**Kick-off memo: small spinner lure for light freshwater tackle**

Our anglers fish for tilapia and small predators with light rods. They want a sinking spinner lure that looks like a small fry with something flashing close to it. Plan for 100,000 a year.

What it has to do:

- **Look:** the fish shape is 15 to 25 mm long, like the fry these predators eat.
- **Casting:** the whole lure weighs 7 to 10 g. The rods are rated to 10 g, and below 7 g we lose distance.
- **Packing:** it lies in a tackle box compartment of 55 × 40 × 20 mm.
- **Line:** 0.16 mm monofilament, 2 kg breaking strength, passed through doubled and knotted straight to the lure. The knot must stay where it is tied.
- **Running:** on a slow, steady retrieve of about 0.5 m/s the blade spins, the lure stays upright and the line is not twisted. The spinning blade touches nothing.
- **Hooking:** fish strike at the flash. With the blade trailing straight, its rear end lies within 5 mm of the hook points, measured along the lure.
- **Strength:** the reel's drag is set to a third of the line's strength, so allow a 7 N pull from a hooked fish with no lasting bend. If the line is pulled to its limit, 20 N, the lure may bend, but nothing may come off.
- **Upkeep:** the angler can change a blunt hook at the water without cutting anything.
- **Environment:** fresh and slightly brackish water, put away wet.
- **Material limit:** no piece made of lead, because some of our waters ban it.

Processes, suppliers and the split between made and bought pieces are open.

# The design

**How much fish 8 grams buys**

I aim at 8 g, inside the 7 to 10 g window. Blade, wire, hook and links should come to about 1.8 g, which leaves 6.2 g for the fish shape. Lead is barred. Zinc at 6.7 g/cm³ needs 0.92 cm³, and a fry 20 mm long, 12 mm deep and 8 mm thick holds that once it is rounded off to nose and tail. In lead the same weight would be only about 5 mm thick, so the ban costs me a plump fish. I accept that, because length and side view are what the brief asks for.

**Where the blade goes**

The obvious layout is an in-line spinner, with blade, body and hook on one shaft. A blade whirling at about 35° would strike a 12 mm deep body, so it has to sit ahead of it. With a blade reaching 15.5 mm from its hole, that takes 13 mm. Add 4 mm of line eye, 20 mm of body and 19 mm of hook, and the lure is 56 mm long, so it fits the 55 mm compartment only on the diagonal. Trailing straight, the blade would also end some 28 mm ahead of the hook points, where the brief allows 5 mm. With everything on the line's axis, little weight hangs low to resist the blade's torque either.

Hanging the blade from the tail and the hook under the belly is shorter, but the blade then ends 20 mm or more behind the hook points, which is also too far.

So I use an open V of wire. The line ties at its point, the lower arm carries the fish and the upper arm carries the blade. The body's middle hangs about 11 mm below the line eye and the blade's axis runs about 9 mm above it, so weight holds the lure upright while drag acts on top. The arms stand 104° apart. The blade trails above the body and the treble hook follows the tail, which puts flash and hook close together.

**One wire from line to hook**

A fish's pull should not depend on the casting alone. Two separate eyes set in the zinc would make the body a link in the chain. One unbroken wire runs from the line eye down the lower arm, through the body in a bow, round the tail eye and back into the body, where it ends in a 90° hook. About 28 mm of bent wire is buried.

The exposed arm is weakest at the nose, which lies 6.85 mm off the straight line between line eye and tail eye. At 7 N the moment is 48 N·mm. For 0.7 mm wire the section modulus is 0.0337 mm³, so the stress is about 1,425 MPa. I choose 301 stainless spring wire and take its yield as 1,600 MPa, so the arm starts to take a set at 7.9 N. That margin is thin. Wire of 0.6 mm would see about 2,260 MPa and fail. Wire of 0.8 mm would drop to 955 MPa, but the upper arm would be 1.7 times as stiff, and I want it to give when a fish bites. I stay at 0.7 mm and accept that a harder pull bends the lower arm towards the line. The angler can bend it back.

At 20 N the arm folds into line with the pull. If the hooked end alone held the tail eye, it would bear on 2.2 × 0.7 mm of zinc at 13 MPa, which is little for a zinc casting.

The line eye is 2.7 mm inside, ample for a doubled 0.16 mm line. Behind it the wire wraps one and a half turns round the lower arm with 0.05 mm of clearance, less than the line's thickness, so the knot cannot creep down either arm. The line eye is yawed about 13° to carry its second leg past the lower arm. Line eye and tail eye share one bend radius, 1.7 mm, so one forming pin makes both. At this volume a CNC wire former is the natural process, starting at the buried end.

**A blade that starts slowly and stays clear**

For a slow retrieve I want a broad, cupped blade. A slender willow-leaf blade of the same area, three times as long as wide, would be about 27 mm long and end 6 mm beyond the hook points. The round Colorado shape is 18.4 × 13.6 mm and ends about 2 mm short of them. It is 0.5 mm C260 brass, a drawing grade, cupped about 2 mm. It is blanked from strip, cupped, trimmed and pierced, then tumbled and plated gold. The 2.8 mm hole hangs loosely on a ring whose two turns measure 1.02 mm, and about 1.3 mm of brass is left beside it at the narrowest.

At 35° the blade sweeps a radius of 10 to 11 mm about the swivel. The upper arm holds that axis about 14 mm above the fish's back.

To keep the spin out of the line, the blade hangs on a bought size 0 ball bearing swivel, with a 5 mm split ring at each end. A plain swivel would rub under the blade's drag and pass more of the torque to the frame. The bearing has no seal and runs wet.

**Casting the fish round the wire**

The buried wire lies flat, so the die can part in its plane, y = 0, and close on it. Hot-chamber die casting in zinc suits 100,000 a year and fixes the wire in the same stroke. Back and belly have about 2 to 3° of draft, apart from the small flats at nose and tail. The eyes are bought 5.5 mm self-adhesive domes. Their sockets lean 12° from the die's pull, so I flare the socket walls 18° to let the die out. The gate sits at the belly. The 8 mm middle is solid because it is the weight, and it may be slightly porous inside.

**Hook and order of assembly**

The hook is a bought size 10 treble on a 5 × 0.6 mm split ring rated at 9 kg, so the angler can wind a new one on. With 7 N in the bottom of one bend, 4.2 mm off the shank, the 0.8 mm tine sees 29 N·mm over 0.050 mm³, or 585 MPa.

The wire is formed first, with the end of its upper arm left straight. The body is cast round it, trimmed, tumbled and painted; then the eyes are stuck in and the clear coat goes over them. Swivel, rings and blade are made up separately. The front ring is hung on the straight arm, and the arm's end is curled through it and pinched to a 0.02 mm gap, so that ring has to be wound through only one eye. The treble and its ring go on last.

**Check against the brief**

- **Fish length:** met, 20 mm where 15 to 25 mm is asked.
- **Mass:** met, 8.0 g in a window of 7 to 10 g: body 6.2, blade 0.8, wire 0.26, and 0.72 for the bought pieces.
- **Compartment:** met, 49 × 33 × about 13 mm over hook and blade, in 55 × 40 × 20 mm.
- **Line and knot:** met; 2.7 mm eye, shut by the wrap to 0.05 mm against a 0.16 mm line.
- **Spin at 0.5 m/s, upright running, no line twist:** to be tested.
- **Blade touches nothing:** to be tested. In the trailing attitude I estimate over 4 mm of clearance. Under tow the lure tilts and the hook swings, and the gap to the hook may shrink to about 1 mm. This is the first thing to try in water. If they touch, the upper arm must be made longer; the compartment leaves 7 mm of height for it.
- **Blade end to hook points:** met, about 2 mm of the 5 mm allowed.
- **7 N without a set:** to be tested. By the sum, the wire at the nose, the worst place, has about a tenth in hand, but that rests on the yield I have assumed. The wire's supplier must confirm it before release, or the frame goes to 0.8 mm wire.
- **20 N with nothing lost:** the anchorage holds by the sum above; the folded arm and the hook are to be tested. The arm will be bent.
- **Hook change:** met, by the split ring.
- **Fresh and brackish water:** to be tested. Only about a quarter of a millimetre of zinc covers the tail eye's lower leg near its exit, and paint and clear coat have to seal it. They must also close the zinc where the wire leaves it, or it corrodes against the stainless steel. The open bearing must still turn after being put away wet, or a more corrosion-resistant one has to replace it.
- **No lead piece:** met; the body is zinc, the rest steel, brass and resin.

design.py (build123d, millimetres) builds the pieces and their assembly, and ends with product, the parts list, where each made piece names the folder of its shop programs.

FILE: design.py
from math import asin, degrees, radians, sqrt, tan

from build123d import *


# Body: the nose is at x = 0, the belly at z = 0, the parting at y = 0
BODY_ROWS = [  # x, belly, back, thickness
    (0, 6.3, 7.5, 1.4),
    (0.25, 5.6, 8.2, 2.7),
    (0.75, 4.8, 9.1, 4),
    (1.5, 3.8, 10.1, 5.3),
    (3, 2.2, 11.3, 6.9),
    (5, 0.8, 11.9, 7.8),
    (7, 0.1, 11.9, 8),
    (9, 0, 11.5, 7.9),
    (11, 0.3, 10.7, 7.5),
    (13, 1.1, 10, 6.8),
    (15, 2.1, 9.5, 5.8),
    (17, 3.4, 9.3, 4.6),
    (18.5, 4.8, 9.3, 3.5),
    (19.3, 5.5, 9, 2.6),
    (19.8, 6.1, 8, 1.6),
    (20, 6.6, 7.2, 0.6),
]
BODY_DRAFT, BODY_FULLNESS = 3, 1.5
EYE_D, EYE_RIM, EYE_HIGH = 5.5, 0.3, 1.2
EYE_AT, EYE_FACING = (4.9, 2.8, 7.7), (-0.15, 1, 0.15)
SOCKET_D, SOCKET_DEEP, SOCKET_FLARE = EYE_D + 0.2, 2, 18  # takes a stock 5.5 mm lure eye after painting; the top coat fills the gap
GILL_R, GILL_CROWN, GILL_ROOT, GILL_FLARE, GILL_EDGE_R = 2.9, 0.4, 1, 30, 0.5
GILL_AT, GILL_FACING = (8.5, 3.8, 5.7), (-0.06, 1, 0.03)

# Wire frame: one wire from its buried end, through tail eye and line eye, to the arm loop
WIRE_D, WIRE_CHAMFER = 0.7, 0.1
TAIL_SLOPE, LOWER_ARM_SLOPE = 28, 42
KINK_R, WIRE_EYE_R, BOW_R, ARM_LOOP_R = 1, 1.7, 6, 1.5
WRAP_R, WRAP_PITCH, WRAP_TURNS = WIRE_D + 0.05, WIRE_D + 0.1, 1.5
LINE_EYE_YAW = degrees(asin(WRAP_R / (2 * WIRE_EYE_R)))  # takes the line eye's second leg behind the lower arm
FRAME_START = Pos(13.7, 0, 5.4) * Rot(90, 0, TAIL_SLOPE - 90)
FRAME_BENDS = [  # straight, turn about the wire, bend, centre-line radius, pitch
    (1.2, 0, 90, KINK_R, 0),  # hooked end that anchors the tail eye
    (6, 0, 180, WIRE_EYE_R, 0),  # tail eye
    (11.6, 180, TAIL_SLOPE + LOWER_ARM_SLOPE, BOW_R, 0),  # bow inside the body
    (15.5, 0, 90, WIRE_EYE_R, 0),  # lower arm and line eye
    (0, LINE_EYE_YAW, 180, WIRE_EYE_R, 0),
    (WIRE_EYE_R, LINE_EYE_YAW - 90, 360 * WRAP_TURNS, WRAP_R, -WRAP_PITCH),  # left-hand wrap on the lower arm
    (0, 90, 14, BOW_R, 0),  # upper arm
    (8.2, 0, 35, KINK_R, 0),  # neck
    (1.8, 180, 255, ARM_LOOP_R, 0),  # arm loop
]
FRAME_END = 1.5  # shuts on the neck
BLANK_BENDS = FRAME_BENDS[:-2]  # the upper arm stays straight until the body is cast and painted
BLANK_END = FRAME_END + sum(straight + radians(angle) * radius for straight, _, angle, radius, _ in FRAME_BENDS[-2:])

# Colorado blade: the hole is at the origin, the dome toward +z
BLADE_T, BLADE_HOLE_D, BLADE_HOLE_EDGE_R = 0.5, 2.8, 0.2
BLADE_TIP_R, BLADE_FLANK_R, BLADE_END_R, BLADE_WIDEST = 2, 14, 6.8, 8.7
CUP_CROWN, CUP_R_ALONG, CUP_R_ACROSS = 7, 22, 13

# Fishing split rings, 5 mm
RING_D, SWIVEL_RING_WIRE, HOOK_RING_WIRE = 5, 0.5, 0.6
RING_STEP, RING_TURN, RING_GAP = 50, 305, 0.02

# Ball bearing swivel, size 0: lengths from the hole in the housing
SWIVEL_D, SWIVEL_NOSE_D, SWIVEL_PIN_D, SWIVEL_HOLE_D, SWIVEL_EDGE, SWIVEL_SEAM_R = 3.2, 2.1, 1.6, 1.2, 0.1, 0.08
SWIVEL_TIP, SWIVEL_CAP, SWIVEL_SHOULDER, SWIVEL_TAPER, SWIVEL_SEAM, SWIVEL_NOSE, SWIVEL_SPAN = 0.9, 0.9, 1.5, 3.2, 3.7, 5.3, 6.2
SWIVEL_BORE, SWIVEL_PLAY = 4.3, 0.05  # the spindle's head and its balls are left undrawn

# Treble hook, size 10: lengths from the centre of its eye
HOOK_WIRE, HOOK_NECK, HOOK_SHANK, HOOK_SPREAD, HOOK_BRAZE_D, HOOK_BUTT_R = 0.8, 2.9, 6.3, 0.48, 1, 0.3
HOOK_EYE_WIRE, HOOK_EYE_R, HOOK_EYE_LEG, HOOK_EYE_ANGLE = 0.75, 1.25, 3, 16
HOOK_BEND_R, HOOK_THROAT_R, HOOK_TOE_IN, HOOK_SPEAR, HOOK_POINT, HOOK_TIP_R = 4.2, 3.1, 2, 1, 3, 0.02
BARB_AT, BARB_R, BARB_LONG, BARB_ANGLE = 0.6, 0.3, 1.5, 35

# How the loose pieces trail
SWIVEL_AT, SWIVEL_SLOPE, SWIVEL_ROLL, FRONT_RING_YAW, BLADE_DROOP = (2.8, -0.3, 25.7), 4, 35, 12, 1
FRONT_STEP_AT, REAR_STEP_AT, HOOK_STEP_AT = 15, 180, -45  # where each ring's wire steps across
RING_SAG = 0.1  # a ring curves away from the middle of a swivel's hole
HOOK_RING_AT, HOOK_AT, HOOK_DROOP = (22.3, 0, 8.5), (24.95, -0.2, 8.5), 0.5

FISH_PULL = 7  # newtons: the reel's drag, set to a third of a 0.16 mm, 2 kg line

STANDING = (Align.CENTER, Align.CENTER, Align.MIN)


def on_both_flanks(at, facing):
    return [Plane((at[0], side * at[1], at[2]), z_dir=(facing[0], side * facing[1], facing[2])).location for side in (-1, 1)]


def bent(start, bends, end):
    """The centre line of a wire that leaves start along x and bends toward y."""
    here = start
    with BuildLine() as path:
        for straight, turn, angle, radius, pitch in bends:
            if straight:
                Line(here.position, (here * Pos(straight, 0)).position)
            centre, steps = here * Pos(straight, 0) * Rot(turn, 0, 0) * Pos(0, radius), round(angle / 45) if pitch else 2
            spots = [centre * Rot(0, 0, angle * k / steps) * Pos(0, -radius, pitch * angle / 360 * k / steps) for k in range(steps + 1)]
            points, here = [spot.position for spot in spots], spots[-1]
            if pitch:
                Spline(points, tangents=(Plane(spots[0]).x_dir, Plane(here).x_dir), tangent_scalars=(1, 1))
            else:
                ThreePointArc(points)
        Line(here.position, (here * Pos(end, 0)).position)
    return path.wire()


def round_wire(path, d):
    with BuildPart() as wire:
        with BuildSketch(Plane(path @ 0, z_dir=path % 0)):
            Circle(d / 2)
        sweep(path=path)
    return wire.part


def make_wire_frame(bends=FRAME_BENDS, end=FRAME_END):
    with BuildPart() as frame:
        add(round_wire(bent(FRAME_START, bends, end), WIRE_D))
        chamfer(frame.faces().filter_by(GeomType.PLANE).edges(), WIRE_CHAMFER)
    return frame.part


def gill_cover():
    with BuildPart() as cover:
        with BuildSketch(Plane.XZ) as section:
            with BuildLine():
                Polyline((0, GILL_CROWN), (0, -GILL_ROOT), (GILL_R + GILL_ROOT * tan(radians(GILL_FLARE)), -GILL_ROOT), (GILL_R, 0))
                TangentArc((0, GILL_CROWN), (GILL_R, 0), tangent=(1, 0))
            make_face()
            fillet(section.vertices().sort_by_distance((GILL_R, 0))[0], GILL_EDGE_R)
        revolve(axis=Axis.Z)
    return cover.part


def body_form():
    """The body's outside, as the die forms it."""
    with BuildPart() as form:
        for x, belly, back, thick in BODY_ROWS:
            middle, shoulder = (back + belly) / 2, (back - belly) / 2 * (1 - tan(radians(BODY_DRAFT)))
            with BuildSketch(Plane.YZ.offset(x)):
                with BuildLine():
                    for y in (-thick / 2, thick / 2):
                        cheek, waist = BODY_FULLNESS * y, (8 - 4 * BODY_FULLNESS) / 3 * y  # the flank peaks at y
                        Bezier((0, back), (cheek, middle + shoulder), (waist, middle), (cheek, middle - shoulder), (0, belly))
                make_face()
        loft()
        with Locations(on_both_flanks(GILL_AT, GILL_FACING)):
            add(gill_cover())
        with Locations(on_both_flanks(EYE_AT, EYE_FACING)):
            Cone(SOCKET_D / 2, SOCKET_D / 2 + SOCKET_DEEP * tan(radians(SOCKET_FLARE)), SOCKET_DEEP, align=STANDING, mode=Mode.SUBTRACT)
    return form.part


def make_body():
    with BuildPart() as body:
        add(body_form())
        add(make_wire_frame(), mode=Mode.SUBTRACT)
    return body.part


def make_eye():
    with BuildPart() as eye:
        with BuildSketch(Plane.XZ):
            with BuildLine():
                Polyline((0, EYE_HIGH), (0, 0), (EYE_D / 2, 0), (EYE_D / 2, EYE_RIM))
                TangentArc((0, EYE_HIGH), (EYE_D / 2, EYE_RIM), tangent=(1, 0))
            make_face()
        revolve(axis=Axis.Z)
    return eye.part


def blade_outline():
    with BuildSketch() as outline:
        for side, mode in ((1, Mode.ADD), (-1, Mode.INTERSECT)):
            with Locations((BLADE_WIDEST, side * (BLADE_FLANK_R - BLADE_END_R))):
                Circle(BLADE_FLANK_R, mode=mode)
        split(bisect_by=Plane.YZ.offset(BLADE_WIDEST), keep=Keep.BOTTOM)
        fillet(outline.vertices().sort_by(Axis.X)[0], BLADE_TIP_R)
        with Locations((BLADE_WIDEST, 0)):
            Circle(BLADE_END_R)
    return outline.sketch


def blade_cup(outward):
    """The dome whose skin lies so far outside the middle of the blade's thickness."""
    centre = Vector(CUP_CROWN, 0, -sqrt(CUP_R_ALONG**2 - CUP_CROWN**2))
    with BuildPart() as cup:
        with BuildSketch(Plane(centre, x_dir=(0, 1, 0), z_dir=(1, 0, 1))):
            with Locations((0, CUP_R_ALONG - CUP_R_ACROSS)):
                Circle(CUP_R_ACROSS + outward)
            split(bisect_by=Plane.XZ.offset(CUP_R_ACROSS - CUP_R_ALONG), keep=Keep.BOTTOM)
        revolve(axis=Axis(centre, (0, 1, 0)), revolution_arc=90)
    return cup.part


def make_blade():
    with BuildPart() as blade:
        extrude(blade_outline(), amount=BLADE_END_R, both=True)
        add(blade_cup(BLADE_T / 2), mode=Mode.INTERSECT)
        add(blade_cup(-BLADE_T / 2), mode=Mode.SUBTRACT)
        Hole(BLADE_HOLE_D / 2)
        fillet(blade.faces().sort_by(SortBy.AREA)[-1].inner_wires()[0].edges(), BLADE_HOLE_EDGE_R)  # rolled in by the punch, on the hollow side
    return blade.part


def make_split_ring(wire):
    """Two turns about z; the wire steps from one to the other at +x."""
    mean, lift = (RING_D - wire) / 2, (wire + RING_GAP) / 2
    with BuildLine() as path:
        lower = CenterArc((0, 0, -lift), mean, -RING_STEP / 2 - RING_TURN, RING_TURN)
        upper = CenterArc((0, 0, lift), mean, RING_STEP / 2, RING_TURN)
        Spline(lower @ 1, (mean, 0, 0), upper @ 0, tangents=(lower % 1, upper % 0))
    return round_wire(path.wire(), wire)


def make_swivel_housing():
    pin, barrel, nose, bore = SWIVEL_PIN_D / 2, SWIVEL_D / 2, SWIVEL_NOSE_D / 2, SWIVEL_PIN_D / 2 + SWIVEL_PLAY
    seam = barrel - (barrel - nose) * (SWIVEL_SEAM - SWIVEL_TAPER) / (SWIVEL_NOSE - SWIVEL_TAPER)
    with BuildPart() as housing:
        with BuildSketch():
            Polygon((-SWIVEL_TIP, 0), (SWIVEL_BORE, 0), (SWIVEL_BORE, bore), (SWIVEL_NOSE, bore), (SWIVEL_NOSE, nose),
                    (SWIVEL_TAPER, barrel), (SWIVEL_SHOULDER, barrel), (SWIVEL_CAP, pin), (-SWIVEL_TIP, pin), align=None)
            with Locations((SWIVEL_SEAM, seam)):
                Circle(SWIVEL_SEAM_R, mode=Mode.SUBTRACT)
        revolve(axis=Axis.X)
        chamfer(housing.edges().sort_by(Axis.X)[0], SWIVEL_EDGE)
        Hole(SWIVEL_HOLE_D / 2)
    return housing.part


def make_swivel_spindle():
    root = SWIVEL_BORE + SWIVEL_PLAY - SWIVEL_SPAN
    with BuildPart() as spindle:
        with BuildSketch(Plane.YZ.offset(root)):
            Circle(SWIVEL_PIN_D / 2)
        extrude(amount=SWIVEL_TIP - root)
        chamfer(spindle.edges().sort_by(Axis.X)[-1], SWIVEL_EDGE)
        with Locations(Plane.XZ):
            Hole(SWIVEL_HOLE_D / 2)
    return spindle.part


def hook_tine():
    path = bent(Pos(HOOK_NECK, HOOK_SPREAD), [(HOOK_SHANK, 0, 90, HOOK_BEND_R, 0), (0, 0, 90 + HOOK_TOE_IN, HOOK_THROAT_R, 0)], HOOK_SPEAR)
    spear = Plane(path @ 1, x_dir=(0, 0, 1), z_dir=path % 1).location
    with BuildPart() as tine:
        add(round_wire(path, HOOK_WIRE))
        fillet(tine.faces().sort_by(Axis.X)[0].edges(), HOOK_BUTT_R)
        with Locations(spear):
            Cone(HOOK_WIRE / 2, HOOK_TIP_R, HOOK_POINT, align=STANDING)
        with Locations(spear * Pos(0, 0, BARB_AT) * Rot(180 - BARB_ANGLE, 0, 0)):
            Cone(BARB_R, HOOK_TIP_R, BARB_LONG, align=STANDING)
    return tine.part


def make_treble_hook():
    leg = Pos(0, HOOK_SPREAD / 2) * Rot(90, 0, 180 - HOOK_EYE_ANGLE) * Pos(-HOOK_EYE_LEG, -HOOK_EYE_R)
    eye = round_wire(bent(leg, [(HOOK_EYE_LEG, 0, 180 + 2 * HOOK_EYE_ANGLE, HOOK_EYE_R, 0)], HOOK_EYE_LEG), HOOK_EYE_WIRE)
    with BuildPart() as hook:
        with Locations([Rot(a, 0, 0) for a in (60, 180, 300)]):
            add(hook_tine())
        with BuildSketch(Plane.YZ.offset(HOOK_NECK - HOOK_WIRE / 4)):
            Circle(HOOK_BRAZE_D / 2)
        extrude(amount=HOOK_SHANK)
        add(eye)
    return hook.part


if __name__ == "__main__":
    swivel_ring_r, hook_ring_r = (RING_D - SWIVEL_RING_WIRE) / 2, (RING_D - HOOK_RING_WIRE) / 2
    swivel_axis = Pos(SWIVEL_AT) * Rot(0, -SWIVEL_SLOPE, 0)
    housing, spindle = swivel_axis * Rot(SWIVEL_ROLL, 0, 0), swivel_axis * Pos(SWIVEL_SPAN, 0)
    front_ring = housing * Rot(0, 0, FRONT_RING_YAW) * Pos(RING_SAG - swivel_ring_r, 0) * Rot(90, 0, 0)
    rear_ring = spindle * Rot(0, SWIVEL_SLOPE + BLADE_DROOP, 0) * Pos(swivel_ring_r - RING_SAG, 0)
    blade = rear_ring * Pos(swivel_ring_r, 0) * Rot(90, 0, 0)
    hook_ring, hook = Pos(HOOK_RING_AT), Pos(HOOK_AT) * Rot(0, HOOK_DROOP, 0)
    hook_bend = hook * Pos(HOOK_NECK + HOOK_SHANK + HOOK_BEND_R, -HOOK_SPREAD - HOOK_BEND_R)
    frame_path = bent(FRAME_START, FRAME_BENDS, FRAME_END).order_edges()
    tail_eye, arm_loop = frame_path[3].arc_center, frame_path[-2].arc_center
    eye, swivel_ring = make_eye(), make_split_ring(SWIVEL_RING_WIRE)
    assembly = Compound(children=[
        Location() * make_wire_frame(),  # Wire frame-1
        Location() * make_body(),  # Body-1
        *[seat * eye for seat in on_both_flanks(EYE_AT, EYE_FACING)],  # Eye
        front_ring * Rot(0, 0, FRONT_STEP_AT) * swivel_ring,  # Swivel ring-1
        housing * make_swivel_housing(),  # Swivel housing-1
        spindle * make_swivel_spindle(),  # Swivel spindle-1
        rear_ring * Rot(0, 0, REAR_STEP_AT) * swivel_ring,  # Swivel ring-2
        blade * make_blade(),  # Blade-1
        hook_ring * Rot(0, 0, HOOK_STEP_AT) * make_split_ring(HOOK_RING_WIRE),  # Hook ring-1
        hook * make_treble_hook(),  # Treble hook-1
    ])

    swivel = {"bought": "ball bearing fishing swivel, size 0, 15 kg", "material": "brass, nickel plated", "finish": "nickel"}
    ring = {"material": "stainless spring steel 301", "finish": "stainless steel"}
    product = {
        "name": "Mini spinnerbait",
        "yearly": 100000,
        "pieces": {
            "Wire frame": {"folder": "wire_frame", "material": "stainless spring steel 301", "finish": "stainless steel", "set": True},
            "Body": {"folder": "body", "material": "zinc", "finish": "#c8860a paint"},
            "Blade": {"folder": "blade", "material": "brass C260", "finish": "gold"},
            "Eye": {"bought": "self-adhesive domed lure eye 5.5 mm", "material": "resin", "finish": "black plastic", "grams": 0.02},
            "Swivel housing": {**swivel, "grams": 0.22},
            "Swivel spindle": {**swivel, "grams": 0.04},
            "Swivel ring": {"bought": "fishing split ring 5 x 0.5, 5 kg", **ring, "grams": 0.04},
            "Hook ring": {"bought": "fishing split ring 5 x 0.6, 9 kg", **ring, "grams": 0.06},
            "Treble hook": {"bought": "barbed treble hook, size 10", "material": "spring steel, nickel plated", "finish": "nickel", "grams": 0.28},
        },
        "bodies": {
            "frame": ["Wire frame-1", "Body-1", "Eye-1", "Eye-2"],
            "front ring": ["Swivel ring-1"],
            "housing": ["Swivel housing-1"],
            "spindle": ["Swivel spindle-1"],
            "rear ring": ["Swivel ring-2"],
            "blade": ["Blade-1"],
            "hook ring": ["Hook ring-1"],
            "hook": ["Treble hook-1"],
        },
        "joins": [["Body-1", "Wire frame-1", "overmould"], ["Eye-1", "Body-1", "glue"], ["Eye-2", "Body-1", "glue"]],
        "joints": [
            {"name": "front link", "type": "hinge", "on": "frame", "moves": "front ring", "at": arm_loop, "axis": (0, 1, 0), "slack": True},
            {"name": "trail", "type": "hinge", "on": "front ring", "moves": "housing", "at": housing.position, "axis": Plane(housing).z_dir, "slack": True},
            {"name": "spin", "type": "hinge", "on": "housing", "moves": "spindle", "at": spindle.position, "axis": Plane(spindle).x_dir},
            {"name": "rear link", "type": "hinge", "on": "spindle", "moves": "rear ring", "at": spindle.position, "axis": (0, 1, 0), "slack": True},
            {"name": "flare", "type": "hinge", "on": "rear ring", "moves": "blade", "at": rear_ring.position, "axis": Plane(rear_ring).z_dir, "slack": True},
            {"name": "tail link", "type": "ball", "on": "frame", "moves": "hook ring", "at": hook_ring.position - Vector(hook_ring_r, 0, 0), "axis": (1, 0, 0), "slack": True},
            {"name": "hook swing", "type": "ball", "on": "hook ring", "moves": "hook", "at": hook.position, "axis": (1, 0, 0), "slack": True},
        ],
        "order": [
            {"put": ["Wire frame-1"]},
            {"put": ["Body-1"], "from": (0, -1, 0), "travel": 10},
            {"put": ["Eye-1"], "from": (0, -1, 0), "travel": 10},
            {"put": ["Eye-2"], "from": (0, 1, 0), "travel": 10},  # the body's top coat follows and seals both eyes in
            {"group": "spinner", "steps": [
                {"put": ["Swivel housing-1", "Swivel spindle-1"]},
                {"put": ["Swivel ring-1"], "in_place": "wound"},
                {"put": ["Blade-1"], "from": (0, -1, 0), "travel": 20},
                {"put": ["Swivel ring-2"], "in_place": "wound"},
            ]},
            {"put": ["@spinner"], "from": frame_path[-5] % 1, "travel": 15},  # hung on the straight arm, which is then curled shut through the ring
            {"put": ["Treble hook-1"], "from": (1, 0, 0), "travel": 20},
            {"put": ["Hook ring-1"], "in_place": "wound"},
        ],
        "show": [
            {"move": {"spin": 360, "flare": -35, "hook swing.tilt": 20, "hook swing.lean": 20, "tail link.tilt": 8}, "seconds": 1.5},
            {"move": {"spin": 1440, "hook swing.tilt": -20, "hook swing.lean": -20, "tail link.tilt": -8}, "seconds": 3, "steady": True},
            {"move": {"spin": 1800, "flare": 0, "hook swing.tilt": 0, "hook swing.lean": 0, "tail link.tilt": 0}, "seconds": 1.5},
        ],
        "stands": False,  # it hangs on the line by the line eye
        "spec": {
            "size": [49, None, 33],
            "grams": 8,
            "loads": [
                {"on": "Treble hook-1", "newtons": FISH_PULL, "way": (1, 0, 0), "at": hook_bend.position},
                {"on": "Wire frame-1", "newtons": FISH_PULL, "way": (1, 0, 0), "at": tail_eye + Vector(WIRE_EYE_R, 0, 0)},
            ],
        },
    }
